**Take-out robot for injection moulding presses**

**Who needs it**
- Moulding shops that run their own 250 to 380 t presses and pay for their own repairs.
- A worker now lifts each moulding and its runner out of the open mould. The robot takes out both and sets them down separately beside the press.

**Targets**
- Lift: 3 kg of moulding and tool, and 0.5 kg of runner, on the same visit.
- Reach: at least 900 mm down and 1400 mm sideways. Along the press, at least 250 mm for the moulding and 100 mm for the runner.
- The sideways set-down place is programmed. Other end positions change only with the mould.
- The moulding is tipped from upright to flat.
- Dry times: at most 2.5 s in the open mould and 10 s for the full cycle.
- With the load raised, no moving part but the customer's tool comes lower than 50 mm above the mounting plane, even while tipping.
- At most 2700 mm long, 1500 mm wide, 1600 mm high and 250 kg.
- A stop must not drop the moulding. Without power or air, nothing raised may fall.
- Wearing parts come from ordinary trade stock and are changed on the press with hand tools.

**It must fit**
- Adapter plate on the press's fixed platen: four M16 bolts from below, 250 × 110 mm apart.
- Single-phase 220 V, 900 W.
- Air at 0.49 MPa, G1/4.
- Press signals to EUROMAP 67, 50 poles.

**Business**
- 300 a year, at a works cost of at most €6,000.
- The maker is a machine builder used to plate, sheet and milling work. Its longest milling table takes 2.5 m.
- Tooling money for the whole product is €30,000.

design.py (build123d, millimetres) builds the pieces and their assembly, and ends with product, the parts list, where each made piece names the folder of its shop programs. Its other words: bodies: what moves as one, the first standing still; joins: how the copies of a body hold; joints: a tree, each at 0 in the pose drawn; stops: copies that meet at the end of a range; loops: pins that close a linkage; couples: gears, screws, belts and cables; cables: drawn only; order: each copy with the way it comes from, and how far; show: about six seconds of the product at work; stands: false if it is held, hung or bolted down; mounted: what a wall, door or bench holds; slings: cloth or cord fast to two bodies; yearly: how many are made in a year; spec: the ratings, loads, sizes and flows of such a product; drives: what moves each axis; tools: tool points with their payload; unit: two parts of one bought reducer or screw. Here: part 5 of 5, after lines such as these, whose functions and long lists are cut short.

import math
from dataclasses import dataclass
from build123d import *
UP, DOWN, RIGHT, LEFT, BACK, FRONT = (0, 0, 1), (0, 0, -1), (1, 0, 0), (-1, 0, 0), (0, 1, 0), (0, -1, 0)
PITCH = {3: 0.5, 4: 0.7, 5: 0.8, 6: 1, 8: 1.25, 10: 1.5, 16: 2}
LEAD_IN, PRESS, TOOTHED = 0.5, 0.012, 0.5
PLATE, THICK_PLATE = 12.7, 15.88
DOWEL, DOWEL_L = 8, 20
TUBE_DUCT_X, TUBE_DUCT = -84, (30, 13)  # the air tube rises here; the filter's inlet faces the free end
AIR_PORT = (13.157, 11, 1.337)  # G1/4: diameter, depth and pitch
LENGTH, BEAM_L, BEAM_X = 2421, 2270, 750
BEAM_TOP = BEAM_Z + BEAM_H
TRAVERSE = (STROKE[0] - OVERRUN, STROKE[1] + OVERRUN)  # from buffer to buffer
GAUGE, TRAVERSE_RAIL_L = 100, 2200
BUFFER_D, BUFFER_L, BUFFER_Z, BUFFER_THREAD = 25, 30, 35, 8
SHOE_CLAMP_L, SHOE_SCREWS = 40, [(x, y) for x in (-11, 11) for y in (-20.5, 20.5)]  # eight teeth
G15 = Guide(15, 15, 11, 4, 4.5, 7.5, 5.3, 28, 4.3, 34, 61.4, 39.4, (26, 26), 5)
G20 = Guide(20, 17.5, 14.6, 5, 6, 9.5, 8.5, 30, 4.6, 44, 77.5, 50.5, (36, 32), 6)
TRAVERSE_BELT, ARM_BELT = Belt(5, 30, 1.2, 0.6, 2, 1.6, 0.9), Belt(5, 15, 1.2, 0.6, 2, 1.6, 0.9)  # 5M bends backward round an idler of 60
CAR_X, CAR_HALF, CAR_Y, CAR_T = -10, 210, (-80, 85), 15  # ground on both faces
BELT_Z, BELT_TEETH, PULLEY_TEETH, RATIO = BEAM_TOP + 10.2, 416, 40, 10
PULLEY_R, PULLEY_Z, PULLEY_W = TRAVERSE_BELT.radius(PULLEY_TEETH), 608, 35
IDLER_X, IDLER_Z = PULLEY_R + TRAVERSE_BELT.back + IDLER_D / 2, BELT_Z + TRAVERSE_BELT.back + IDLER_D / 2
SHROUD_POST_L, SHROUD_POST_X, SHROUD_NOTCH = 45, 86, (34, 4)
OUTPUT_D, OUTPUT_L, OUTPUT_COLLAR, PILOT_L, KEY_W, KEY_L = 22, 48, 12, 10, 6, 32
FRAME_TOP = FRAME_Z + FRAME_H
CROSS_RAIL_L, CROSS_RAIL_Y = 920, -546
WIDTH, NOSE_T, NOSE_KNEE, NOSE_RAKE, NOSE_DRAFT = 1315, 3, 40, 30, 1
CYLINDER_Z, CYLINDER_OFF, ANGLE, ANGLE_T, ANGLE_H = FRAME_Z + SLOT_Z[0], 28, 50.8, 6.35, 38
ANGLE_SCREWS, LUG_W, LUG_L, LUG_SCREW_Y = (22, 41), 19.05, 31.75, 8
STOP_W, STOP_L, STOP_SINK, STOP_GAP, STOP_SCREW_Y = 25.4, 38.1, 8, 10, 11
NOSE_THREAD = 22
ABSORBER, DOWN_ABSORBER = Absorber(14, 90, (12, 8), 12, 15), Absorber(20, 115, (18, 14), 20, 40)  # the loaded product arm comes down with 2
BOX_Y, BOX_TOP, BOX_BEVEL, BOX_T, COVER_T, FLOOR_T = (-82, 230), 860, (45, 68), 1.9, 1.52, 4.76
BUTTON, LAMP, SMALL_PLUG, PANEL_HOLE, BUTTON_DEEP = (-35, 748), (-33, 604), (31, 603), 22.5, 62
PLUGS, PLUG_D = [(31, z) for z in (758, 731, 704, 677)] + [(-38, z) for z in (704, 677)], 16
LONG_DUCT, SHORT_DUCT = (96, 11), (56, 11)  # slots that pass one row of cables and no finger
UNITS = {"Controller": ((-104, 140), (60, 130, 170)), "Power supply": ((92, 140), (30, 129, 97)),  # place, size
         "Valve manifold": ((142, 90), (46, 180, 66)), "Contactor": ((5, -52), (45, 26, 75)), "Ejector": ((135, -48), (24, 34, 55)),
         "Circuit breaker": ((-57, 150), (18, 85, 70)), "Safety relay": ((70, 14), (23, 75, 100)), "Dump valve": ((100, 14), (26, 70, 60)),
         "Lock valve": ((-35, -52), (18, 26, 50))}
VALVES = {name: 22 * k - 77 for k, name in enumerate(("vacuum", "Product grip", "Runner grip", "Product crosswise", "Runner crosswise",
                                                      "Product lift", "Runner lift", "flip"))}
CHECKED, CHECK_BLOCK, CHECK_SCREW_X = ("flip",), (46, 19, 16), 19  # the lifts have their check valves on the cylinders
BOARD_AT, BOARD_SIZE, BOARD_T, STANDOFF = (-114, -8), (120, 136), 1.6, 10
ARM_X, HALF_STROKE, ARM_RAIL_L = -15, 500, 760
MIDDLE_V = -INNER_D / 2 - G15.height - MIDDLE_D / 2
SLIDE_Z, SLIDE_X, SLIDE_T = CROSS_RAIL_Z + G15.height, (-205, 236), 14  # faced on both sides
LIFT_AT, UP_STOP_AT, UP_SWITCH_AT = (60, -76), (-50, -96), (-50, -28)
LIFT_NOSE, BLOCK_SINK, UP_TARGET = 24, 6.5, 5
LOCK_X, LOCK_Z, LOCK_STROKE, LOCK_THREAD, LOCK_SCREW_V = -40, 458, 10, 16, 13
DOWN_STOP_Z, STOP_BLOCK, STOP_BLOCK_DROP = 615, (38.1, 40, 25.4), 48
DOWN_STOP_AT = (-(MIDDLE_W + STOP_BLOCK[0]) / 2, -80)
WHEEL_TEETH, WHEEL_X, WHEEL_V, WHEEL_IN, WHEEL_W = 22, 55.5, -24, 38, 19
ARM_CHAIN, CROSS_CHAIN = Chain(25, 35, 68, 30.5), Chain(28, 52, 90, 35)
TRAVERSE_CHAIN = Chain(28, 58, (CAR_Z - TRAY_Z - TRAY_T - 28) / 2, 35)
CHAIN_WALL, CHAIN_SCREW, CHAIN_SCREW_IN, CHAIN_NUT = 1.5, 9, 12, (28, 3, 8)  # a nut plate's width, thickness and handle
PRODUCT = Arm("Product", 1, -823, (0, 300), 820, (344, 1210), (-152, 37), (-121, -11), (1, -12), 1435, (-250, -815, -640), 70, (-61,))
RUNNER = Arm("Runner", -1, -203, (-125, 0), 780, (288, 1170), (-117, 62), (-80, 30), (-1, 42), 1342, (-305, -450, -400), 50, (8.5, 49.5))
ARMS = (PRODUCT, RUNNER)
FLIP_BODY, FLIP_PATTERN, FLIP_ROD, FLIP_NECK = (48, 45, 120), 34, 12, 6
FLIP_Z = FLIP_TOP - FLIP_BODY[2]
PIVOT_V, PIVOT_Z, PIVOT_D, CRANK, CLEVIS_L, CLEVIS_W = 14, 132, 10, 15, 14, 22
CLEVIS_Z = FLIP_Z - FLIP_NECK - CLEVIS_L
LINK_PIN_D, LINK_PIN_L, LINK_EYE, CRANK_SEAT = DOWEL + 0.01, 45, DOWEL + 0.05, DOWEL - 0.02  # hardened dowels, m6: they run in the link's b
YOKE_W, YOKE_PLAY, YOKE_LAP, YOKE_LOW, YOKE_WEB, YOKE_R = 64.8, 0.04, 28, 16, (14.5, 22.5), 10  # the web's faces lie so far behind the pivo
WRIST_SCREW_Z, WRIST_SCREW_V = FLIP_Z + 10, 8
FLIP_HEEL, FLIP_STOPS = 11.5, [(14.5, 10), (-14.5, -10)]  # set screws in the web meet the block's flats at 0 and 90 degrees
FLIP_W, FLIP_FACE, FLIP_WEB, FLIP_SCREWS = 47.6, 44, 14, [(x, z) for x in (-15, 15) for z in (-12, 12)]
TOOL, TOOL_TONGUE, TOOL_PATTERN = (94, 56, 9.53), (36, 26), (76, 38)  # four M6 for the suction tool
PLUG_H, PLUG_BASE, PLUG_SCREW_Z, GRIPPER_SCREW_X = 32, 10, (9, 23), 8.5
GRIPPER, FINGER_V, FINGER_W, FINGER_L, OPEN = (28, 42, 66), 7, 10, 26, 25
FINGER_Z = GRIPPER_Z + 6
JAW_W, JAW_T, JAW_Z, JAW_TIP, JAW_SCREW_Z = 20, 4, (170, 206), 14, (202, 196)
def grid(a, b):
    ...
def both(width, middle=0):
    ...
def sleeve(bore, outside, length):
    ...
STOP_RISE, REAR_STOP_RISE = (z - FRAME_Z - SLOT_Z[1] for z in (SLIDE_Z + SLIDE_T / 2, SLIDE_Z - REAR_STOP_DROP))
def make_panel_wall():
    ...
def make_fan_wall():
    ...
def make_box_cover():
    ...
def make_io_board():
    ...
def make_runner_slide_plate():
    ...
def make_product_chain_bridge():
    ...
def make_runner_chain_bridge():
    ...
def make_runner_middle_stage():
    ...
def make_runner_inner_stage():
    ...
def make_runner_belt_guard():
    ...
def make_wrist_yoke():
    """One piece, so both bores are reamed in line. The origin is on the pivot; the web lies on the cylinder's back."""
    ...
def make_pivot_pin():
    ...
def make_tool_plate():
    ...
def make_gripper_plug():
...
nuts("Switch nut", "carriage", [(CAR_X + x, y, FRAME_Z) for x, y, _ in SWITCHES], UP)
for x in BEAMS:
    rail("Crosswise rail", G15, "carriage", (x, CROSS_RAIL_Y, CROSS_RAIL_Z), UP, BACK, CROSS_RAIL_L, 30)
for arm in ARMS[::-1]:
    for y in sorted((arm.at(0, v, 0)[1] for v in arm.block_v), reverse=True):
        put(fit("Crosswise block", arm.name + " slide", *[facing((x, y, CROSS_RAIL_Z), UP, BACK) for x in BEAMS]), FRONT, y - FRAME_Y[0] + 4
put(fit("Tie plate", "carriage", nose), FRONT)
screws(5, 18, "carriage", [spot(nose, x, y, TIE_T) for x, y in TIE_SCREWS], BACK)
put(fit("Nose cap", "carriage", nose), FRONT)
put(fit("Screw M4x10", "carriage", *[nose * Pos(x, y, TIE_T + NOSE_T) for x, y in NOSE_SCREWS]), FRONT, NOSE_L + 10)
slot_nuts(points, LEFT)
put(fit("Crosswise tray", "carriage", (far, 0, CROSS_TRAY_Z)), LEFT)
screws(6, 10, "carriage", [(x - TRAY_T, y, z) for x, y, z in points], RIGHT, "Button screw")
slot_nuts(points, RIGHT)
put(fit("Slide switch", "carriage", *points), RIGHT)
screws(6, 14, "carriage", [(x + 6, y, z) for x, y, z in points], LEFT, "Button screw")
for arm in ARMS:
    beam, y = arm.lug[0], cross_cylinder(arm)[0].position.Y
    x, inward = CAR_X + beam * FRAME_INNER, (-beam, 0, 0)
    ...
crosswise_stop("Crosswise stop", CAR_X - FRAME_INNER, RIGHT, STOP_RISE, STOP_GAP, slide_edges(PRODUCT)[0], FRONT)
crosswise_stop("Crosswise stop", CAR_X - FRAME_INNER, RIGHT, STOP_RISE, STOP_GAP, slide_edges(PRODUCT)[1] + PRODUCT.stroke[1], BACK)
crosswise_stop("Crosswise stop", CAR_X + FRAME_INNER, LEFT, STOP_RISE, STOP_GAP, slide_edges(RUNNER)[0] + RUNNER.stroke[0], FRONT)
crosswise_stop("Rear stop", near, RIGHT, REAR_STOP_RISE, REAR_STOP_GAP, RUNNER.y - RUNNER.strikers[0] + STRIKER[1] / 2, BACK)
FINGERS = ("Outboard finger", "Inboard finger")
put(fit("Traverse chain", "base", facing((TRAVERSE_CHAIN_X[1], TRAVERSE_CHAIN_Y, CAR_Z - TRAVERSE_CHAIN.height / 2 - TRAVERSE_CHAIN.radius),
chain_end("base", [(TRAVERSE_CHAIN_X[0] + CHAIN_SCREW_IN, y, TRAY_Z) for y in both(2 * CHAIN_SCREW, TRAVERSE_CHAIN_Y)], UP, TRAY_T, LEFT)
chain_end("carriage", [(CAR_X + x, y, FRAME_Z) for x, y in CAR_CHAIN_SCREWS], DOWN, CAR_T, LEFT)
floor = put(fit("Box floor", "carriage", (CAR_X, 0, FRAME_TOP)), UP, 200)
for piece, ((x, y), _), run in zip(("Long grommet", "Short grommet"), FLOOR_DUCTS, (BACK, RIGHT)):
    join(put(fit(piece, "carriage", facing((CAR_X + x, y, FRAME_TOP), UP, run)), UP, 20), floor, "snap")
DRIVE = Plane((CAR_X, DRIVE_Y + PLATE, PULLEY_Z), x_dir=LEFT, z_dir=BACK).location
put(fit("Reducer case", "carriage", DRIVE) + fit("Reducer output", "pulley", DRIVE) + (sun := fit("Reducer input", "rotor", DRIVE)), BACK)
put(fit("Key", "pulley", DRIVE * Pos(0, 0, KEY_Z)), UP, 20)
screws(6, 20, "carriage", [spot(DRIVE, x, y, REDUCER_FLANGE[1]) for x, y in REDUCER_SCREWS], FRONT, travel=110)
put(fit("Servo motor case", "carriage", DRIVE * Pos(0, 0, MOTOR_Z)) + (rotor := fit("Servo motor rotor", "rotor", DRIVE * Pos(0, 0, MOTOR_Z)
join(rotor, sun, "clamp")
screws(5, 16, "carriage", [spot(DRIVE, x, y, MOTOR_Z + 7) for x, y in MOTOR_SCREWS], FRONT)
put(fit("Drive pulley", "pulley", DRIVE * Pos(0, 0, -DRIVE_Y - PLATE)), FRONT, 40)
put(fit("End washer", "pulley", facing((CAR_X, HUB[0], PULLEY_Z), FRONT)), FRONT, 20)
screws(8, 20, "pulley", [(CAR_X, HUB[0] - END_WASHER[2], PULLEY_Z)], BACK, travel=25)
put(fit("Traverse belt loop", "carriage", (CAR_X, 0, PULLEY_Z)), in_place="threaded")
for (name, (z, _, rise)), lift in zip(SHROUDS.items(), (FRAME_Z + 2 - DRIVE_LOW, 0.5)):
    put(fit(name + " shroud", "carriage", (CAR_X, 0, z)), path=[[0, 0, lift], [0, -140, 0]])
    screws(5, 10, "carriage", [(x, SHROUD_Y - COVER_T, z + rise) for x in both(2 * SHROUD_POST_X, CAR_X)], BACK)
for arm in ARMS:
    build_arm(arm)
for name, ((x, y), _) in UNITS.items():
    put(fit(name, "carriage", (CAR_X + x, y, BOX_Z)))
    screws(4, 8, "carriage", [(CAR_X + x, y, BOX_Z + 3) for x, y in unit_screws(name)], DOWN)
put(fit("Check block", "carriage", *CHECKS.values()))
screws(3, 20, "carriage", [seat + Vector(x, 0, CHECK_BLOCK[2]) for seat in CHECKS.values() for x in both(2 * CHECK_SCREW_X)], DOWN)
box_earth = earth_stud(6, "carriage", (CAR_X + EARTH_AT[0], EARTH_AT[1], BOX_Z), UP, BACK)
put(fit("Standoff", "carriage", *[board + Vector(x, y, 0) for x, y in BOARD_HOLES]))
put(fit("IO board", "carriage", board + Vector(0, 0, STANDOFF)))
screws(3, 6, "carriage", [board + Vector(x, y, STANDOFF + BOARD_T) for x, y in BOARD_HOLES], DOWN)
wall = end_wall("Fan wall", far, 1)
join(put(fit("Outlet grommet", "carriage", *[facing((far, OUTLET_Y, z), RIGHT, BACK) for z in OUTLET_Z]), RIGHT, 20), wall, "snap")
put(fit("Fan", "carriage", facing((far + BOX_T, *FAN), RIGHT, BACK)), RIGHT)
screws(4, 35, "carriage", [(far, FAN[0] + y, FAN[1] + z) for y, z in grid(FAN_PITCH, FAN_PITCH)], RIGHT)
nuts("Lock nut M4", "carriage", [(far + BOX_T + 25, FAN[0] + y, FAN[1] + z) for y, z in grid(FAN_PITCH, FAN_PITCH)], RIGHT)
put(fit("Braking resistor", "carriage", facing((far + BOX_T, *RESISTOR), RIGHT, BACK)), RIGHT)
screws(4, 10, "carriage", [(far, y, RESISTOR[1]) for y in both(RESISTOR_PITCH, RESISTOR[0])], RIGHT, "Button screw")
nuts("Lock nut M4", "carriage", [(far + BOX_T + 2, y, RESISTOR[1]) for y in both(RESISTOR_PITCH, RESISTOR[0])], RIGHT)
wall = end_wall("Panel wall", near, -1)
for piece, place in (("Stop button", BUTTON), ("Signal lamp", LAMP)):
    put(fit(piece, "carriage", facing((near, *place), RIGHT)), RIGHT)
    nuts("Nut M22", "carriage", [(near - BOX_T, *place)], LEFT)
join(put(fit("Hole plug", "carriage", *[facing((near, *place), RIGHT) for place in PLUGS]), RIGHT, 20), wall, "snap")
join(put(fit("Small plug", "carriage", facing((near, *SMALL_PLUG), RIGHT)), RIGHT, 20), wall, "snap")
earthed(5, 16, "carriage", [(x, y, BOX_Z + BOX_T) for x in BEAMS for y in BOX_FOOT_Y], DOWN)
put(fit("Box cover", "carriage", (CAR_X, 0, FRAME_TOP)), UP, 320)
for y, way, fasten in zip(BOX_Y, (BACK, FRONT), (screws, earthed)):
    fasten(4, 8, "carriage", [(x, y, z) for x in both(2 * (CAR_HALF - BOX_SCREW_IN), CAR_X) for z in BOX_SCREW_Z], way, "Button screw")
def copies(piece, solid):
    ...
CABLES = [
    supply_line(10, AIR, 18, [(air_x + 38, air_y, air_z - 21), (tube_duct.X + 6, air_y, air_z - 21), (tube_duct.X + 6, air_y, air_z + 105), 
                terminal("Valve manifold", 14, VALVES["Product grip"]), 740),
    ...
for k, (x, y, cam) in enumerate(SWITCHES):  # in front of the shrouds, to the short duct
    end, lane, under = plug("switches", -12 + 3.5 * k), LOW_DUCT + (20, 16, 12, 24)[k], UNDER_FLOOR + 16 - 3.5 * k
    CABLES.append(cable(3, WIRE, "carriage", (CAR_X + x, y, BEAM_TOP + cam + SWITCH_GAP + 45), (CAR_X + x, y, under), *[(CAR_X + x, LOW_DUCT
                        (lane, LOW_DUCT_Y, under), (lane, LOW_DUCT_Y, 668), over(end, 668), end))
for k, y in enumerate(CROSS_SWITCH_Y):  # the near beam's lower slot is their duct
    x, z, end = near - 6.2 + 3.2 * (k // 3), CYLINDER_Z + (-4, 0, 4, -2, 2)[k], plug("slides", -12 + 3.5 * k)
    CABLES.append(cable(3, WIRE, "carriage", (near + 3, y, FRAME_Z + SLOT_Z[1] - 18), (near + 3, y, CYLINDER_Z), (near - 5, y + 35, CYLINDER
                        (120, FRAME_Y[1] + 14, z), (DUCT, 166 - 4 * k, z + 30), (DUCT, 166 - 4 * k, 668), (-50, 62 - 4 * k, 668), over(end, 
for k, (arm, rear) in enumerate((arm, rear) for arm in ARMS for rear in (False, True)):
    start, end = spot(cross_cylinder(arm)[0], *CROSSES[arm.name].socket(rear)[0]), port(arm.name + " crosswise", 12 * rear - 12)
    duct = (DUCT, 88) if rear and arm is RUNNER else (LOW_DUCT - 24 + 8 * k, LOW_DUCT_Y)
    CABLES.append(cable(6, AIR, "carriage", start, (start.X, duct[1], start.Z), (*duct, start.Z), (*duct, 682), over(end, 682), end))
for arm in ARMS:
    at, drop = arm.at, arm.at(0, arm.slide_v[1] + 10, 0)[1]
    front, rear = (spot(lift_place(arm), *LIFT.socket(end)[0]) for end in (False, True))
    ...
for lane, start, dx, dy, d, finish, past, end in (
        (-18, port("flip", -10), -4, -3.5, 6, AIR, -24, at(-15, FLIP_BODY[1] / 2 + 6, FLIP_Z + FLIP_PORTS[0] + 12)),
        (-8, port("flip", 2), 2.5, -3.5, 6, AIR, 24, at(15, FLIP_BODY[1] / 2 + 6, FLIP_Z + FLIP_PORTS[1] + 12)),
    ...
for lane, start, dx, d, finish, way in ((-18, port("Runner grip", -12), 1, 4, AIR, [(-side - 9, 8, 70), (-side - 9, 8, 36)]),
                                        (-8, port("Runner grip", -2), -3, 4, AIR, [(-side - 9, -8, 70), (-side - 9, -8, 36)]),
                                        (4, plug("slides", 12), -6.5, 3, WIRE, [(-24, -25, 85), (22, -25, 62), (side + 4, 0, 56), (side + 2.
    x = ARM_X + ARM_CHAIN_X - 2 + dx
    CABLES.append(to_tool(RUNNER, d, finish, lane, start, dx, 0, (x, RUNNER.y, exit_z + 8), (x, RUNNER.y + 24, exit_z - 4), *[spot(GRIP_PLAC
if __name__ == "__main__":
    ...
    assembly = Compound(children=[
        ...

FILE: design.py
        *copies("Tool plate", make_tool_plate()),  # Tool plate
        *copies("Wrist yoke", make_wrist_yoke()),  # Wrist yoke
        *copies("Thin nut M6", make_nut(6, 10, 3)),  # Thin nut M6
        *copies("Pivot pin", make_pivot_pin()),  # Pivot pin
        *copies("E-clip", make_e_clip()),  # E-clip
        *copies("Product crosswise chain", make_chain(CROSS_CHAIN, cross_legs(PRODUCT))),  # Product crosswise chain
        *copies("Product chain bridge", make_product_chain_bridge()),  # Product chain bridge
        *copies("Lock nut M5", make_nut(5, 8, 6.2)),  # Lock nut M5
        *copies("Runner middle stage", make_runner_middle_stage()),  # Runner middle stage
        *copies("Runner slide plate", make_runner_slide_plate()),  # Runner slide plate
        *copies("Runner lift cylinder", make_cylinder(LIFT)),  # Runner lift cylinder
        *copies("Runner lift rod", make_piston(LIFT)),  # Runner lift rod
        *copies("Runner inner stage", make_runner_inner_stage()),  # Runner inner stage
        *copies("Runner doubling belt", make_doubling_belt(RUNNER)),  # Runner doubling belt
        *copies("Runner belt guard", make_runner_belt_guard()),  # Runner belt guard
        *copies("Runner arm chain", make_chain(ARM_CHAIN, arm_legs(RUNNER))),  # Runner arm chain
        *copies("Gripper case", make_gripper_case()),  # Gripper case
        *copies("Outboard finger", make_gripper_finger()),  # Outboard finger
        *copies("Inboard finger", make_gripper_finger()),  # Inboard finger
        *copies("Runner jaw", make_runner_jaw()),  # Runner jaw
        *copies("Jaw insert", make_jaw_insert()),  # Jaw insert
        *copies("Grip switch", make_grip_switch()),  # Grip switch
        *copies("Gripper plug", make_gripper_plug()),  # Gripper plug
        *copies("Runner crosswise chain", make_chain(CROSS_CHAIN, cross_legs(RUNNER))),  # Runner crosswise chain
        *copies("Runner chain bridge", make_runner_chain_bridge()),  # Runner chain bridge
        *copies("Controller", make_unit("Controller")),  # Controller
        *copies("Power supply", make_unit("Power supply")),  # Power supply
        *copies("Valve manifold", make_unit("Valve manifold")),  # Valve manifold
        *copies("Contactor", make_unit("Contactor")),  # Contactor
        *copies("Ejector", make_unit("Ejector")),  # Ejector
        *copies("Circuit breaker", make_unit("Circuit breaker")),  # Circuit breaker
        *copies("Safety relay", make_unit("Safety relay")),  # Safety relay
        *copies("Dump valve", make_unit("Dump valve")),  # Dump valve
        *copies("Lock valve", make_unit("Lock valve")),  # Lock valve
        *copies("Check block", make_check_block()),  # Check block
        *copies("Standoff", make_standoff(3, 5.5, STANDOFF)),  # Standoff
        *copies("IO board", make_io_board()),  # IO board
        *copies("Fan wall", make_fan_wall()),  # Fan wall
        *copies("Clinch nut", make_clinch_nut()),  # Clinch nut
        *copies("Outlet grommet", make_grommet(LONG_DUCT, BOX_T)),  # Outlet grommet
        *copies("Fan", make_fan()),  # Fan
        *copies("Braking resistor", make_resistor()),  # Braking resistor
        *copies("Panel wall", make_panel_wall()),  # Panel wall
        *copies("Stop button", make_panel_unit(26, 14, 22, BUTTON_DEEP)),  # Stop button
        *copies("Signal lamp", make_panel_unit(30, 13, 28, 30)),  # Signal lamp
        *copies("Hole plug", make_hole_plug(PLUG_D, 4)),  # Hole plug
        *copies("Small plug", make_hole_plug(8, 2)),  # Small plug
        *copies("Toothed washer M5", sleeve(5.3, 10, TOOTHED)),  # Toothed washer M5
        *copies("Box cover", make_box_cover()),  # Box cover
        *copies("Button screw M4x6", make_button_screw(4, 6)),  # Button screw M4x6
        *copies("Button screw M4x8", make_button_screw(4, 8)),  # Button screw M4x8
        *copies("Button screw M4x10", make_button_screw(4, 10)),  # Button screw M4x10
        *copies("Button screw M4x12", make_button_screw(4, 12)),  # Button screw M4x12
        *copies("Button screw M4x20", make_button_screw(4, 20)),  # Button screw M4x20
        *copies("Button screw M6x10", make_button_screw(6, 10)),  # Button screw M6x10
        *copies("Button screw M6x14", make_button_screw(6, 14)),  # Button screw M6x14
        *copies("Countersunk screw M3x12", make_countersunk_screw(3, 12)),  # Countersunk screw M3x12
        *copies("Hex screw M8x50", make_hex_screw(50)),  # Hex screw M8x50
        *copies("Hex screw M8x60", make_hex_screw(60)),  # Hex screw M8x60
        *copies("Hex screw M8x70", make_hex_screw(70)),  # Hex screw M8x70
        *copies("Screw M3x6", make_screw(3, 6)),  # Screw M3x6
        *copies("Screw M3x10", make_screw(3, 10)),  # Screw M3x10
        *copies("Screw M3x20", make_screw(3, 20)),  # Screw M3x20
        *copies("Screw M4x8", make_screw(4, 8)),  # Screw M4x8
        *copies("Screw M4x10", make_screw(4, 10)),  # Screw M4x10
        *copies("Screw M4x12", make_screw(4, 12)),  # Screw M4x12
        *copies("Screw M4x14", make_screw(4, 14)),  # Screw M4x14
        *copies("Screw M4x16", make_screw(4, 16)),  # Screw M4x16
        *copies("Screw M4x20", make_screw(4, 20)),  # Screw M4x20
        *copies("Screw M4x35", make_screw(4, 35)),  # Screw M4x35
        *copies("Screw M4x50", make_screw(4, 50)),  # Screw M4x50
        *copies("Screw M5x10", make_screw(5, 10)),  # Screw M5x10
        *copies("Screw M5x12", make_screw(5, 12)),  # Screw M5x12
        *copies("Screw M5x16", make_screw(5, 16)),  # Screw M5x16
        *copies("Screw M5x18", make_screw(5, 18)),  # Screw M5x18
        *copies("Screw M5x20", make_screw(5, 20)),  # Screw M5x20
        *copies("Screw M5x25", make_screw(5, 25)),  # Screw M5x25
        *copies("Screw M5x30", make_screw(5, 30)),  # Screw M5x30
        *copies("Screw M6x20", make_screw(6, 20)),  # Screw M6x20
        *copies("Screw M6x25", make_screw(6, 25)),  # Screw M6x25
        *copies("Screw M6x50", make_screw(6, 50)),  # Screw M6x50
        *copies("Screw M8x20", make_screw(8, 20)),  # Screw M8x20
        *copies("Screw M8x30", make_screw(8, 30)),  # Screw M8x30
        *copies("Screw M8x45", make_screw(8, 45)),  # Screw M8x45
        *copies("Screw M10x20", make_screw(10, 20)),  # Screw M10x20
        *copies("Screw M10x25", make_screw(10, 25)),  # Screw M10x25
        *copies("Screw M10x40", make_screw(10, 40)),  # Screw M10x40
        *copies("Set screw M6x16", make_set_screw(6, 16)),  # Set screw M6x16
    ])


def folder(name):
    return name.lower().replace(" ", "_")


def made(material, finish, *names):
    return {name: {"folder": folder(name), "material": material, "finish": finish} for name in names}


def bought(name, material, finish, grams, *threads, **more):
    return {"bought": name, "material": material, "finish": finish, "grams": grams, **({"threads": list(threads)} if threads else {}), **more}


def thread(male, d, start, way, length, pitch=None):
    return {"male": male, "d": d, "pitch": pitch or PITCH[d], "from": list(start), "to": list(Vector(start) + Vector(way) * length)}


def guide(rail_piece, block_piece, g, length, use):
    name = f"profile rail and carriage {g.size}, standard, {length} long, {use}"
    return {rail_piece: bought(name, "bearing steel", "ground steel", round(length * (2.21 if g is G20 else 1.45))),
            block_piece: bought(name, "bearing steel", "blackened steel", 300 if g is G20 else 180, *[thread(False, g.screw, (x, y, g.height), DOWN, g.deep) for x, y in grid(*g.pattern)])}


def air_cylinder(title, c, finish):
    name = f"round air cylinder {c.bore} x {c.stroke + 2 * SPARE}, cushioned, rod thread {c.tip[2]} long, with meter-out elbows" + " and a pilot-operated check valve on each" * (c is LIFT)
    return {title + " cylinder": bought(name, "stainless steel 304 and aluminium", finish, round(c.bore * (5 + 0.03 * c.stroke)) + 45 * (c is LIFT), thread(True, c.nose[0], (0, 0, 0), UP, 22, c.nose[1])),
            title + " rod": bought(name, "stainless steel", "chrome", round(0.0062 * c.rod ** 2 * (c.length + 45)) + 30, thread(True, c.tip[0], (0, 0, ROD_OUT), UP, c.tip[2], c.tip[1]))}


def cable_chain(chain, legs):
    length = sum(legs) + math.pi * chain.radius
    return bought(f"cable chain {chain.height} x {chain.width}, R{chain.radius:.0f}, {length:.0f} long, with end links", "PA6", "black plastic", round(length * chain.width / 70), flexible=True)


def shock_absorber(a, grams):
    return bought(f"hydraulic shock absorber M{a.d} x 1.5, {a.stroke} stroke, {a.joules} J, with integral dead stop", "steel", "blackened steel", grams,
                  thread(True, a.d, (0, 0, a.cap[1]), UP, a.length - a.cap[1], 1.5))


def standoff(m, length, grams):
    return bought(f"hexagon standoff M{m} x {length}, male and female", "brass", "brass", grams, thread(True, m, (0, 0, 0), DOWN, 1.5 * m), thread(False, m, (0, 0, length), DOWN, 2 * m + 1))


def pull(c):
    """What a cylinder pulls at 0.49 MPa."""
    return round(0.49 * math.pi / 4 * (c.bore ** 2 - c.rod ** 2))


WHITE, SILVER, DARK = "#f3efed paint", "#e6e3e0 anodised aluminium", "#3a3a3a anodised aluminium"
STANDARD = {"Screw": "ISO4762", "Button screw": "ISO7380", "Hex screw": "ISO4017", "Countersunk screw": "ISO10642", "Set screw": "ISO4026"}
MOTOR = "AC servo motor 400 W 220 V, 60 mm frame, 1.27 N m, 3000 rpm, with serial encoder"
REDUCER = f"planetary reducer 90, {RATIO}:1, {OUTPUT_D} mm shaft, 3250 N radial, 100 N m, with clamp hub for a 60 mm motor"
BELT_L = BELT_TEETH * TRAVERSE_BELT.pitch + 2 * (PULLEY_Z - IDLER_Z - IDLER_X) + math.pi * IDLER_X  # from shoe to shoe, over the pulley
BELT = f"timing belt HTD 5M, {TRAVERSE_BELT.width} wide, open, steel cords, one length of {TRAVERSE_BELT.pitch * round(BELT_L / TRAVERSE_BELT.pitch)}"
FLIP = f"square air cylinder 32 x {2 * CRANK + SPARE}, cushioned, with fork end, meter-out elbows and two reed switches"
LOCK, GRIP = "pin cylinder 15 x 10, sprung out, drawn in by air", "angular finger cylinder 20 (air gripper), double acting, 0.7 N m, with closing spring 0.25 N m"
PIECES = {
    **made("mild steel S235", WHITE, "Foot plate", "Front cheek", "Rear cheek", "Belly plate", "Back plate", "Top plate", "Traverse beam",
           "Chain crest", "Chain mast", "Product chain bridge", "Runner chain bridge"),
    **made("steel DC01", WHITE, "Inlet shelf", "Panel wall", "Fan wall", "Box cover", "Product belt guard", "Runner belt guard", "Crosswise tray", "Lower shroud", "Upper shroud"),
    **made("steel DC01", "#c9c4c2 paint", "Chain tray"),
    **made("mild steel S235", "blackened steel", "Carriage plate", "Zone cam", "End cam", "Striker"),
    **made("mild steel S235", "#9a908a zinc steel", "Belt anchor", "Belt shoe"),
    **made("steel C45", "zinc steel", "Runner jaw"),
    "Jaw insert": bought("round gripper insert 10 x 10, hardened, with toothed face, tapped M4", "hardened steel", "blackened steel", 5, thread(False, 4, (0, 0, 0), UP, 6)),
    **made("phosphor bronze", "bronze", "Wrist link"),
    **made("free-cutting steel 11SMnPb30", "blackened steel", "Idler spacer", "Wheel spacer"),
    "Pivot pin": bought("clevis pin 10 x 65 with head and groove for an E-clip 8", "stainless steel", "stainless steel", 46),
    **made("ABS", "#f3efed plastic", "Beam cap", "Nose cap"),
    **made("aluminium 6063-T6", SILVER, "Crosswise beam", "Product middle stage", "Runner middle stage", "Product inner stage", "Runner inner stage", "Cylinder bracket", "Drive foot"),
    **made("aluminium 6061-T6", "aluminium", "Drive bracket", "Belt idler", "Tie plate", "Product rod lug", "Runner rod lug", "Crosswise stop", "Box floor", "Product slide plate", "Runner slide plate", "Upright",
           "Lock block", "Fixed belt arm", "Moving belt arm", "Wheel post", "Depth stop", "Wrist socket", "Wrist flange", "Wrist yoke", "Flip block", "Gripper plug"),
    **made("aluminium 6061-T6", DARK, "Tool plate", "Rear stop", "Cylinder shelf", "Bottom plate", "Top end plate"),
    **made("FR4", "green", "IO board"),

    **{name: {"bought": f"{STANDARD[kind]} {size}"} for name in PLACES for kind, _, size in [name.rpartition(" ")] if kind in STANDARD},
    "Dowel 8x20": {"bought": "ISO2338 8x20"}, "Dowel 8x45": bought(f"hardened dowel pin {DOWEL} m6 x {LINK_PIN_L}, ISO 8734", "hardened steel", "ground steel", 18), "E-clip": {"bought": "DIN6799 8"},
    "Diamond pin": bought(f"hardened and ground diamond dowel pin {DOWEL} x {DOWEL_L}, shank p6, relieved head g6", "hardened steel", "ground steel", 7),
    "Lock nut M4": {"bought": "ISO10511 M4"}, "Lock nut M5": {"bought": "ISO7040 M5"}, "Clinch nut": {"bought": "CLINCH M4"}, "Buffer stud": {"bought": "ROD M8x60"},
    "Thin nut M6": {"bought": "ISO4035 M6"}, "Thin nut M8": {"bought": "ISO4035 M8"}, "Switch nut": {"bought": "ISO4035 M8x1"}, "Rod nut": {"bought": "ISO4035 M10x1.25"}, "Absorber nut": {"bought": "ISO4035 M14x1.5"},
    "Nut M22": bought("mounting nut M22 x 1.5", "steel", "zinc steel", 18, thread(False, NOSE_THREAD, (0, 0, 0), UP, 7, 1.5)),
    "Nut M24": bought("mounting nut M24 x 2", "steel", "zinc steel", 24, thread(False, LIFT_NOSE, (0, 0, 0), UP, 8, 2)),
    "Idler bearing circlip": bought("bore circlip DIN 472 30 x 1.2", "spring steel", "blackened steel", 2, flexible=True),
    "Wheel bearing circlip": bought("bore circlip DIN 472 22 x 1", "spring steel", "blackened steel", 1, flexible=True),
    "Nut M20": bought("mounting nut M20 x 1", "brass", "nickel", 8, thread(False, 20, (0, 0, 0), UP, 4, 1)),
    "Down absorber nut": bought("mounting nut M20 x 1.5", "steel", "zinc steel", 17, thread(False, DOWN_ABSORBER.d, (0, 0, 0), UP, 8, 1.5)),
    "Slot nut": bought("T-slot nut with sprung ball, slot 8, M6", "steel", "zinc steel", 8, thread(False, 6, (0, 0, 2), DOWN, 7)),
    "Slot bar": bought("double T-slot nut with sprung ball, slot 8, 2 x M6", "steel", "zinc steel", 17, *[thread(False, 6, (x, 0, 0), DOWN, 5) for x in both(2 * STOP_SCREW_Y)]),
    "Standoff": standoff(3, STANDOFF, 2), "Shroud post": standoff(5, SHROUD_POST_L, 21),
    "End washer": bought("large washer 8.4 x 30 x 3", "steel", "zinc steel", 15), "Key": bought(f"parallel key {KEY_W} x {KEY_W} x {KEY_L}", "steel C45", "steel", 9),
    **{f"{name} {ring} ring": {"bought": size} for name, size in (("Idler bearing", "BEARING 6200"), ("Wheel bearing", "BEARING 608")) for ring in ("inner", "outer")},
    "Pivot bush": bought("sintered bronze bush 10 x 14 x 16", "sintered bronze", "bronze", 8),
    "Link bush": bought("sintered bronze bush 8 x 10 x 10", "sintered bronze", "bronze", 2),
    **guide("Traverse rail", "Traverse block", G20, TRAVERSE_RAIL_L, "two blocks"), **guide("Crosswise rail", "Crosswise block", G15, CROSS_RAIL_L, "four blocks"),
    **guide("Middle rail", "Middle block", G15, ARM_RAIL_L, "two blocks, medium preload"), **guide("Inner rail", "Inner block", G15, ARM_RAIL_L, "two blocks, light preload"),
    # One belt: the length on the beam is drawn unbroken, and the stretch lifted over the pulley as a piece of the carriage
    "Traverse belt": bought(BELT, "rubber", "#d8d6d0 rubber", 290, flexible=True), "Traverse belt loop": bought(BELT, "rubber", "#d8d6d0 rubber", 50, flexible=True),
    "Traverse belt clamp": bought("belt clamp plate HTD 5M, 30 wide, 8 teeth", "aluminium", "aluminium", 45, *[thread(False, 5, (x, y, TRAVERSE_BELT.back), DOWN, 10) for x, y in SHOE_SCREWS]),
    "Doubling belt clamp": bought("belt clamp plate HTD 5M, 15 wide", "aluminium", "aluminium", 22),
    "Drive pulley": bought("timing pulley HTD 5M, 40 teeth, 30 mm belt, with hub, bore 22, keyway", "steel C45", "blackened steel", 720),
    "Belt wheel": bought("timing idler pulley HTD 5M, 22 teeth, 15 mm belt, bore 22", "aluminium", "aluminium", 25),
    "Buffer": bought("rubber buffer 25 x 30, one tapped hole M8", "rubber", "black rubber", 28, thread(False, 8, (0, 0, 0), UP, BUFFER_THREAD)),
    "Shock absorber": shock_absorber(ABSORBER, 80), "Down absorber": shock_absorber(DOWN_ABSORBER, 210),
    "Reducer case": bought(REDUCER, "steel", "steel", 2400, *[thread(False, 5, (x, y, MOTOR_Z), DOWN, 12) for x, y in MOTOR_SCREWS]),
    "Reducer output": bought(REDUCER, "steel", "steel", 880, thread(False, 8, (0, 0, -OUTPUT_L), UP, 19)), "Reducer input": bought(REDUCER, "steel", "steel", 130),
    "Servo motor case": bought(MOTOR, "aluminium", "black paint", 950), "Servo motor rotor": bought(MOTOR, "steel", "steel", 380),
    **{k: v for arm in ARMS for k, v in {
        **air_cylinder(arm.name + " lift", LIFT, "#eadfce aluminium"), **air_cylinder(arm.name + " crosswise", CROSSES[arm.name], "aluminium"),
        arm.name + " doubling belt": bought(f"timing belt HTD 5M, 15 wide, endless, {2 * (wheel_z(arm)[1] - wheel_z(arm)[0]) + WHEEL_TEETH * ARM_BELT.pitch} long", "rubber", "black rubber", 90, flexible=True),
        arm.name + " arm chain": cable_chain(ARM_CHAIN, arm_legs(arm)), arm.name + " crosswise chain": cable_chain(CROSS_CHAIN, cross_legs(arm))}.items()},
    "Traverse chain": cable_chain(TRAVERSE_CHAIN, TRAVERSE_LEGS),
    "Chain nut plate": bought("nut plate for a cable chain's end link, 2 x M4, with tie tongue", "steel", "zinc steel", 19, *[thread(False, 4, (0, y, 0), UP, CHAIN_NUT[1]) for y in both(2 * CHAIN_SCREW)]),
    "Flip cylinder": bought(FLIP, "aluminium", "#ebe7de aluminium", 520, *[thread(False, 5, (x, v, FLIP_BODY[2]), DOWN, 12) for x, v in grid(FLIP_PATTERN, FLIP_PATTERN)],
                            *[thread(False, 5, (side * FLIP_BODY[0] / 2, v, WRIST_SCREW_Z - FLIP_Z), (-side, 0, 0), 10) for side in (-1, 1) for v in both(2 * WRIST_SCREW_V)]),
    "Flip rod": bought(FLIP, "steel", "chrome", 150),
    "Lock cylinder": bought(LOCK, "brass", "nickel", 60, thread(True, LOCK_THREAD, (0, 0, 0), UP, PLATE, 1.5)), "Lock pin": bought(LOCK, "hardened steel", "steel", 15),
    "Gripper case": bought(GRIP, "aluminium", "aluminium", 190, *[thread(False, 4, (0, y, GRIPPER[2]), DOWN, 10) for y in both(2 * GRIPPER_SCREW_X)], thread(False, 3, (GRIPPER[0] / 2, 0, 30), LEFT, 6)),
    **{name: bought(GRIP, "steel", "steel", 22, *[thread(False, 3, (0, FINGER_OUT - FINGER_V, z - FINGER_Z), FRONT, 8) for z in JAW_SCREW_Z]) for name in FINGERS},
    "Grip switch": bought("magnetic switch 24 V for gripper", "plastic", "black plastic", 8),
    "Tool coupling": bought("bulkhead push-in coupling M10 x 1", "brass", "nickel", 20, thread(True, 10, (0, 0, 0), DOWN, 20, 1)),
    "Air filter": bought("air filter and regulator with gauge and pressure switch set to 0.4 MPa, G1/4, 0.8 MPa", "aluminium", "aluminium", 320,
                         thread(False, AIR_PORT[0], (-38, 0, -21), RIGHT, *AIR_PORT[1:]), thread(True, NOSE_THREAD, (0, 0, 0), UP, 14, 1.5)),
    **{name: bought(f"keyed circular panel connector M20 with moulded-on lead, {poles}", "zinc", "nickel", 35, thread(True, 20, (0, 0, 0), DOWN, 14, 1))
       for name, poles in (("Mains inlet", "3 pins, 250 V 10 A"), ("Pendant socket", "19 poles, 30 V 2 A"))},
    "Press socket": bought("rectangular panel connector with moulded-on lead, 50 poles to EUROMAP 67, 30 V 2 A", "aluminium", "grey paint", 260),
    "Proximity switch": bought("inductive proximity switch M8 x 1, range 2 mm, 24 V NPN", "brass", "nickel", 20, thread(True, 8, (0, 0, 0), UP, 45, 1)),
    "Slide switch": bought("inductive block switch with slot foot, range 5 mm, 24 V NPN", "plastic", "#c9a074 plastic", 40),
    "Stop button": bought("latching stop button 22 mm, four normally closed contacts, 24 V 3 A", "plastic", "black plastic", 65, thread(True, NOSE_THREAD, (0, 0, 0), DOWN, 14, 1.5)),
    "Signal lamp": bought("signal lamp with buzzer 22 mm, 24 V 20 mA", "plastic", "#e89a1c plastic", 25, thread(True, NOSE_THREAD, (0, 0, 0), DOWN, 14, 1.5)),
    "Hole plug": bought("hole plug 16", "LDPE", "#f3efed plastic", 1), "Small plug": bought("hole plug 8", "LDPE", "black plastic", 1),
    **{name + " grommet": bought(f"oval rubber grommet {w} x {length}", "rubber", "black rubber", 10)
       for name, (w, length) in (("Long", LONG_DUCT), ("Short", SHORT_DUCT), ("Outlet", LONG_DUCT), ("Tube", TUBE_DUCT))},
    "Earth lug": bought("ring cable lug M4, for the earth wire", "copper", "zinc steel", 1),
    **{f"Toothed washer M{m}": bought(f"toothed lock washer DIN 6797 A for M{m}", "spring steel", "zinc steel", 0.2) for m in (4, 5, 6)},
    "Controller": bought("combined servo drive and controller 220 V 400 W, 8.4 A peak, with quick stop and dynamic brake", "aluminium", "dark grey paint", 1500),
    "Power supply": bought("enclosed power supply 220 V to 24 V 4.5 A, fused", "aluminium", "aluminium", 340),
    "Valve manifold": bought("manifold with two galleries: five 5/3 solenoid valves, centre exhausted, and three 5/2, 24 V 2.5 W, 0.8 MPa", "aluminium", "aluminium", 1600,
                             *[thread(False, 3, (x, VALVES[row], UNITS["Valve manifold"][1][2]), DOWN, 6) for row in CHECKED for x in both(2 * CHECK_SCREW_X)]),
    "Check block": bought("double pilot-operated check valve for the manifold, 0.8 MPa", "aluminium", "aluminium", 45),
    "Dump valve": bought("3/2 dump valve with soft start, exhausts without current, G1/4, 24 V 2.5 W", "aluminium", "black paint", 310),
    "Lock valve": bought("3/2 solenoid valve, exhausts without current, M5, 24 V 2.5 W", "aluminium", "black paint", 60),
    "Safety relay": bought("two-channel safety relay 24 V 2 W, monitored reset, contacts 6 A: one instant, one delayed 0.3 s, on its foot", "plastic", "#e8c21c plastic", 230),
    "Contactor": bought("contactor 2 pole 250 V 12 A with mirror contact, coil 24 V 2.4 W", "plastic", "grey plastic", 180),
    "Circuit breaker": bought("miniature circuit breaker, live and neutral, 250 V C6, on its foot", "plastic", "grey plastic", 130),
    "Ejector": bought("vacuum ejector with silencer and vacuum switch 24 V", "aluminium", "black paint", 130),
    "Fan": bought("fan 80 x 25, 24 V 2 W", "plastic", "black plastic", 80), "Braking resistor": bought("braking resistor 120 W 50 ohm, aluminium cased", "aluminium", "aluminium", 300),
}
# Threads that are set and locked with a nut
for name, rise in (("Crosswise stop", STOP_RISE), ("Rear stop", REAR_STOP_RISE)):
    PIECES[name]["threads"] = [thread(False, ABSORBER.d, (STOP_W / 2, STOP_L / 2, rise), FRONT, STOP_L, 1.5)]
PIECES["Wrist yoke"]["threads"] = [thread(False, 6, (x, YOKE_WEB[0], z), BACK, YOKE_WEB[1] - YOKE_WEB[0]) for x, z in FLIP_STOPS]
PIECES["Cylinder shelf"]["threads"] = [thread(False, ABSORBER.d, (*UP_STOP_AT, 0), UP, PLATE, 1.5)]
PIECES["Depth stop"]["threads"] = [thread(False, 8, (0, DOWN_STOP_AT[1] - MIDDLE_V, 0), UP, STOP_BLOCK[2])]
for arm in ARMS:
    PIECES[arm.name + " rod lug"]["threads"] = [thread(False, CROSSES[arm.name].tip[0], (0, LUG_L / 2, CYLINDER_Z - SLIDE_Z), FRONT, LUG_L, 1.25)]
    PIECES[arm.name + " slide plate"]["threads"] = [thread(False, DOWN_ABSORBER.d, (DOWN_STOP_AT[0], arm.side * DOWN_STOP_AT[1], 0), UP, SLIDE_T, 1.5)]


def joint(name, kind, on, moves, at, axis, span=None):
    return {"name": name, "type": kind, "on": on, "moves": moves, "at": list(at), "axis": list(axis), **({"range": list(span)} if span else {})}


def on_body(body, piece):
    return next(name for name in BODIES[body] if name.rpartition("-")[0] == piece)


def arm_joints(arm):
    """The cylinder lowers the middle stage by 500; the belt lowers the inner stage by as much again: 1000 at the tool."""
    n, name = arm.name, arm.name.lower()
    return [joint(name + " crosswise", "slide", "carriage", n + " slide", (CAR_X, arm.y, FRAME_TOP), BACK, arm.stroke),
            joint(name + " vertical", "slide", n + " slide", n + " middle", arm.at(0, MIDDLE_V, SLIDE_Z), DOWN, (0, HALF_STROKE)),
            joint(name + " telescope", "slide", n + " middle", n + " inner", arm.at(0, 0, SLIDE_Z), DOWN, (0, HALF_STROKE)),
            *[joint(f"{name} {end} wheel", "hinge", n + " middle", f"{n} {end} wheel", arm.at(WHEEL_X, WHEEL_V, z), (-arm.side, 0, 0)) for end, z in zip(("lower", "upper"), wheel_z(arm))],
            joint(name + " drop lock", "slide", n + " slide", n + " lock", arm.at(LOCK_X, MIDDLE_V, LOCK_Z), RIGHT, (0, LOCK_STROKE))]


def arm_couples(arm):
    n, name, belt = arm.name, arm.name.lower(), arm.name + " doubling belt-1"
    lower, upper = (on_body(f"{n} {end} wheel", "Belt wheel") for end in ("lower", "upper"))
    return [{"follows": name + " lower wheel", "drive": name + " vertical", "between": [lower, on_body(n + " slide", "Doubling belt clamp")], "belt": belt},
            {"follows": name + " upper wheel", "drive": name + " lower wheel", "between": [upper, lower], "belt": belt},
            {"follows": name + " telescope", "drive": name + " lower wheel", "between": [on_body(n + " inner", "Doubling belt clamp"), lower], "belt": belt}]


def drive(name, by, rated, peak, speed):
    return {"joint": name, "by": by, "rated": rated, "peak": peak, "speed": speed}


def arm_drives(arm):
    n, name = arm.name, arm.name.lower()
    return [drive(name + " crosswise", [n + " crosswise cylinder-1", n + " crosswise rod-1"], pull(CROSSES[n]), pull(CROSSES[n]), 500),
            drive(name + " vertical", [n + " lift cylinder-1", n + " lift rod-1"], pull(LIFT), pull(LIFT), 700),
            drive(name + " drop lock", [on_body(n + " slide", "Lock cylinder"), on_body(n + " lock", "Lock pin")], 10, 60, 100)]


def grip(angle):
    """One piston works both fingers."""
    return {"outboard finger": angle, "inboard finger": -angle}


product = {
    "name": "Injection moulding take-out robot, servo traverse, two telescopic arms",
    "yearly": 300,
    "pieces": PIECES,
    "bodies": BODIES,
    "joins": JOINS,
    "joints": [
        joint("traverse", "slide", "base", "carriage", (CAR_X, 0, BEAM_TOP), RIGHT, TRAVERSE),
        joint("drive pulley", "hinge", "carriage", "pulley", (CAR_X, 0, PULLEY_Z), FRONT),
        joint("motor rotor", "hinge", "carriage", "rotor", spot(DRIVE, 0, 0, MOTOR_Z), FRONT),
        *[joint(f"idler {k + 1}", "hinge", "carriage", f"idler {k + 1}", (x, 0, IDLER_Z), BACK) for k, x in enumerate(both(2 * IDLER_X, CAR_X))],
        *arm_joints(PRODUCT), *arm_joints(RUNNER),
        joint("wrist flip", "hinge", "Product inner", "flip", PRODUCT.at(0, PIVOT_V, PIVOT_Z), RIGHT, (0, 90)),
        joint("flip link", "hinge", "flip", "flip link", PRODUCT.at(0, PIVOT_V - CRANK, PIVOT_Z + CRANK), RIGHT),
        joint("flip rod", "slide", "Product inner", "flip rod", PRODUCT.at(0, 0, FLIP_Z), DOWN, (0, 2 * CRANK)),
        joint("outboard finger", "hinge", "Runner inner", "jaw 1", RUNNER.at(FINGER_V, 0, FINGER_Z), FRONT, (0, OPEN)),
        joint("inboard finger", "hinge", "Runner inner", "jaw 2", RUNNER.at(-FINGER_V, 0, FINGER_Z), FRONT, (-OPEN, 0)),
    ],
    "stops": [{"joint": "wrist flip", "at": angle, "between": ["Flip block-1", f"Set screw M6x16-{k}"]} for k, angle in ((1, 0), (2, 90))],
    "loops": [{"between": ["flip link", "flip rod"], "at": list(PRODUCT.at(0, 0, CLEVIS_Z)), "axis": list(RIGHT)}],
    "couples": [
        *[{"follows": f"idler {k}", "drive": "traverse", "between": [f"Belt idler-{k}", "Traverse belt-1"], "friction": True} for k in (1, 2)],
        {"follows": "drive pulley", "drive": "idler 1", "between": ["Drive pulley-1", "Belt idler-1"], "belt": "Traverse belt loop-1", "crossed": True},
        {"follows": "motor rotor", "drive": "drive pulley", "ratio": RATIO, "between": ["Reducer input-1", "Reducer output-1"], "unit": True},
        *arm_couples(PRODUCT), *arm_couples(RUNNER),
    ],
    # Traverse: 1.27 N m x 10 x 0.95 on a pulley of 31.8 radius; for a moment three times that to brake, and 1.4 times to speed up
    "drives": [drive("traverse", ["Servo motor case-1", "Servo motor rotor-1"], 380, 1130, 1000), *arm_drives(PRODUCT), *arm_drives(RUNNER),
               drive("wrist flip", ["Flip cylinder-1", "Flip rod-1"], 5, 5.9, 180),
               *[drive(name.lower(), ["Gripper case-1", name + "-1"], 0.7, 0.7, 200) for name in FINGERS]],
    "tools": [{"on": "Tool plate-1", "at": list(PRODUCT.at(0, PIVOT_V - FLIP_FACE - TOOL[2], PIVOT_Z)), "payload_kg": 3},
              {"on": "Runner jaw-1", "at": list(RUNNER.at(0, 0, JAW_Z[0] + JAW_TIP / 2)), "payload_kg": 0.5}],
    "slings": [["Traverse chain-1", "base", "carriage"], *[[f"{arm.name} crosswise chain-1", "carriage", arm.name + " slide"] for arm in ARMS],
               *[[f"{arm.name} arm chain-1", arm.name + " slide", arm.name + " inner"] for arm in ARMS]],
    # Rails: 220 V, 4.1 A from the mains inlet to the 6 A breaker, which feeds the supply and, through the contactor, the drive;
    #   24 V, 4.5 A from the supply to the I/O board (fused 3 A; it draws 2.2 A at most) and by its ribbon to the controller's logic; 5 V, 0.2 A from the drive to the encoder;
    #   SAFE, 24 V through the safety relay's instant contact; DRIVE, 24 V, 1.3 A from SAFE through a relay that the filter's pressure switch holds above 0.4 MPa;
    #   air at 0.49 MPa, 10 mm tube, from the filter to the manifold's grip gallery, and on through the dump valve to its motion gallery and the lock valve.
    # Motor: the controller's drive, 8.4 A peak, 4 x 0.75 mm2 with earth. Encoder: its serial input, screened pairs. Braking resistor: its chopper, 2 x 1 mm2.
    # Five 5/3 motion valves (two crosswise, two lifts, flip): board outputs 0 to 9, fed from DRIVE, 0.1 A a coil, one twelve-core cable. Without current they exhaust:
    #   the slides can be pushed by hand, and the check valves shut the air in the lifts and the wrist, which stay where they are.
    # Dump valve: straight on DRIVE. Lock valve: output 10, fed from DRIVE, and on only while an arm is to move. So the pins go in on a stop, on a power cut and
    #   below 0.4 MPa, where the loaded product arm needs 0.32 and the runner arm 0.21. The controller raises the arms off the pins before it draws them.
    # Three 5/2 valves (vacuum, product grip, runner grip): outputs 11 to 13, on the permanent 24 V and ahead of the dump valve, so a stop drops nothing.
    #   Without current they rest on the side that grips.
    # Switches, each on an opto input: two limits, home, outside zone, five on the slides, two arm-up, two on the flip cylinder, grip, vacuum, air pressure,
    #   the press's mould-open and automatic contacts, and the board's own SAFE and mould-area-free.
    # Stop circuit, two channels from the safety relay and back: stop button, the pendant's stop, the press's stop, the press's gate. The relay needs the pendant's
    #   reset, in series with the contactor's mirror contact. SAFE falls at once and the drive brakes, in 44 mm from 1 m/s; 0.3 s later the contactor opens.
    #   Without mains the drive's dynamic brake shorts the motor. Two more contacts of the button and of the pendant's stop lie in the press's stop circuit.
    # Press, to EUROMAP 67, by a 25-core cable: mould-area-free comes from three force-guided relays that the switches hold, with no program between (both arms up,
    #   or outside the zone). Their second contacts and SAFE feed the mould-close relay, output 15. The eject relay is output 16.
    # Fan, and lamp (output 14): 24 V from the board. Earth: a stud each on inlet shelf, pedestal and box floor; toothed washers bond the walls and the cover.
    "cables": CABLES,
    "order": ORDER,
    "show": [
        {"move": {"product crosswise": PRODUCT.stroke[1], **grip(OPEN)}, "seconds": 0.6},
        {"move": {"product vertical": HALF_STROKE, "runner vertical": HALF_STROKE}, "seconds": 0.8},
        {"move": {"product crosswise": 0, "runner crosswise": RUNNER.stroke[0]}, "seconds": 0.6},
        {"move": grip(0), "seconds": 0.2},
        {"move": {"product crosswise": PRODUCT.stroke[1], "runner crosswise": 0}, "seconds": 0.6},
        {"move": {"product vertical": 0, "runner vertical": 0}, "seconds": 0.8},
        {"move": {"traverse": 1500, "wrist flip": 90}, "seconds": 1.6},
        {"move": {"product vertical": HALF_STROKE, **grip(OPEN)}, "seconds": 0.8},
        {"move": {"product vertical": 0, **grip(0)}, "seconds": 0.8},
        {"move": {"traverse": 0, "wrist flip": 0, "product crosswise": 0}, "seconds": 1.6},
    ],
    "stands": False,
    "mounted": ["Foot plate-1"],
    "spec": {"size": [LENGTH, WIDTH, 1440], "grams": 221000, "volts": 220, "watts": 900, "mates": [["Air filter-1", "G1/4"], ["Foot plate-1", "M16"]]},
}
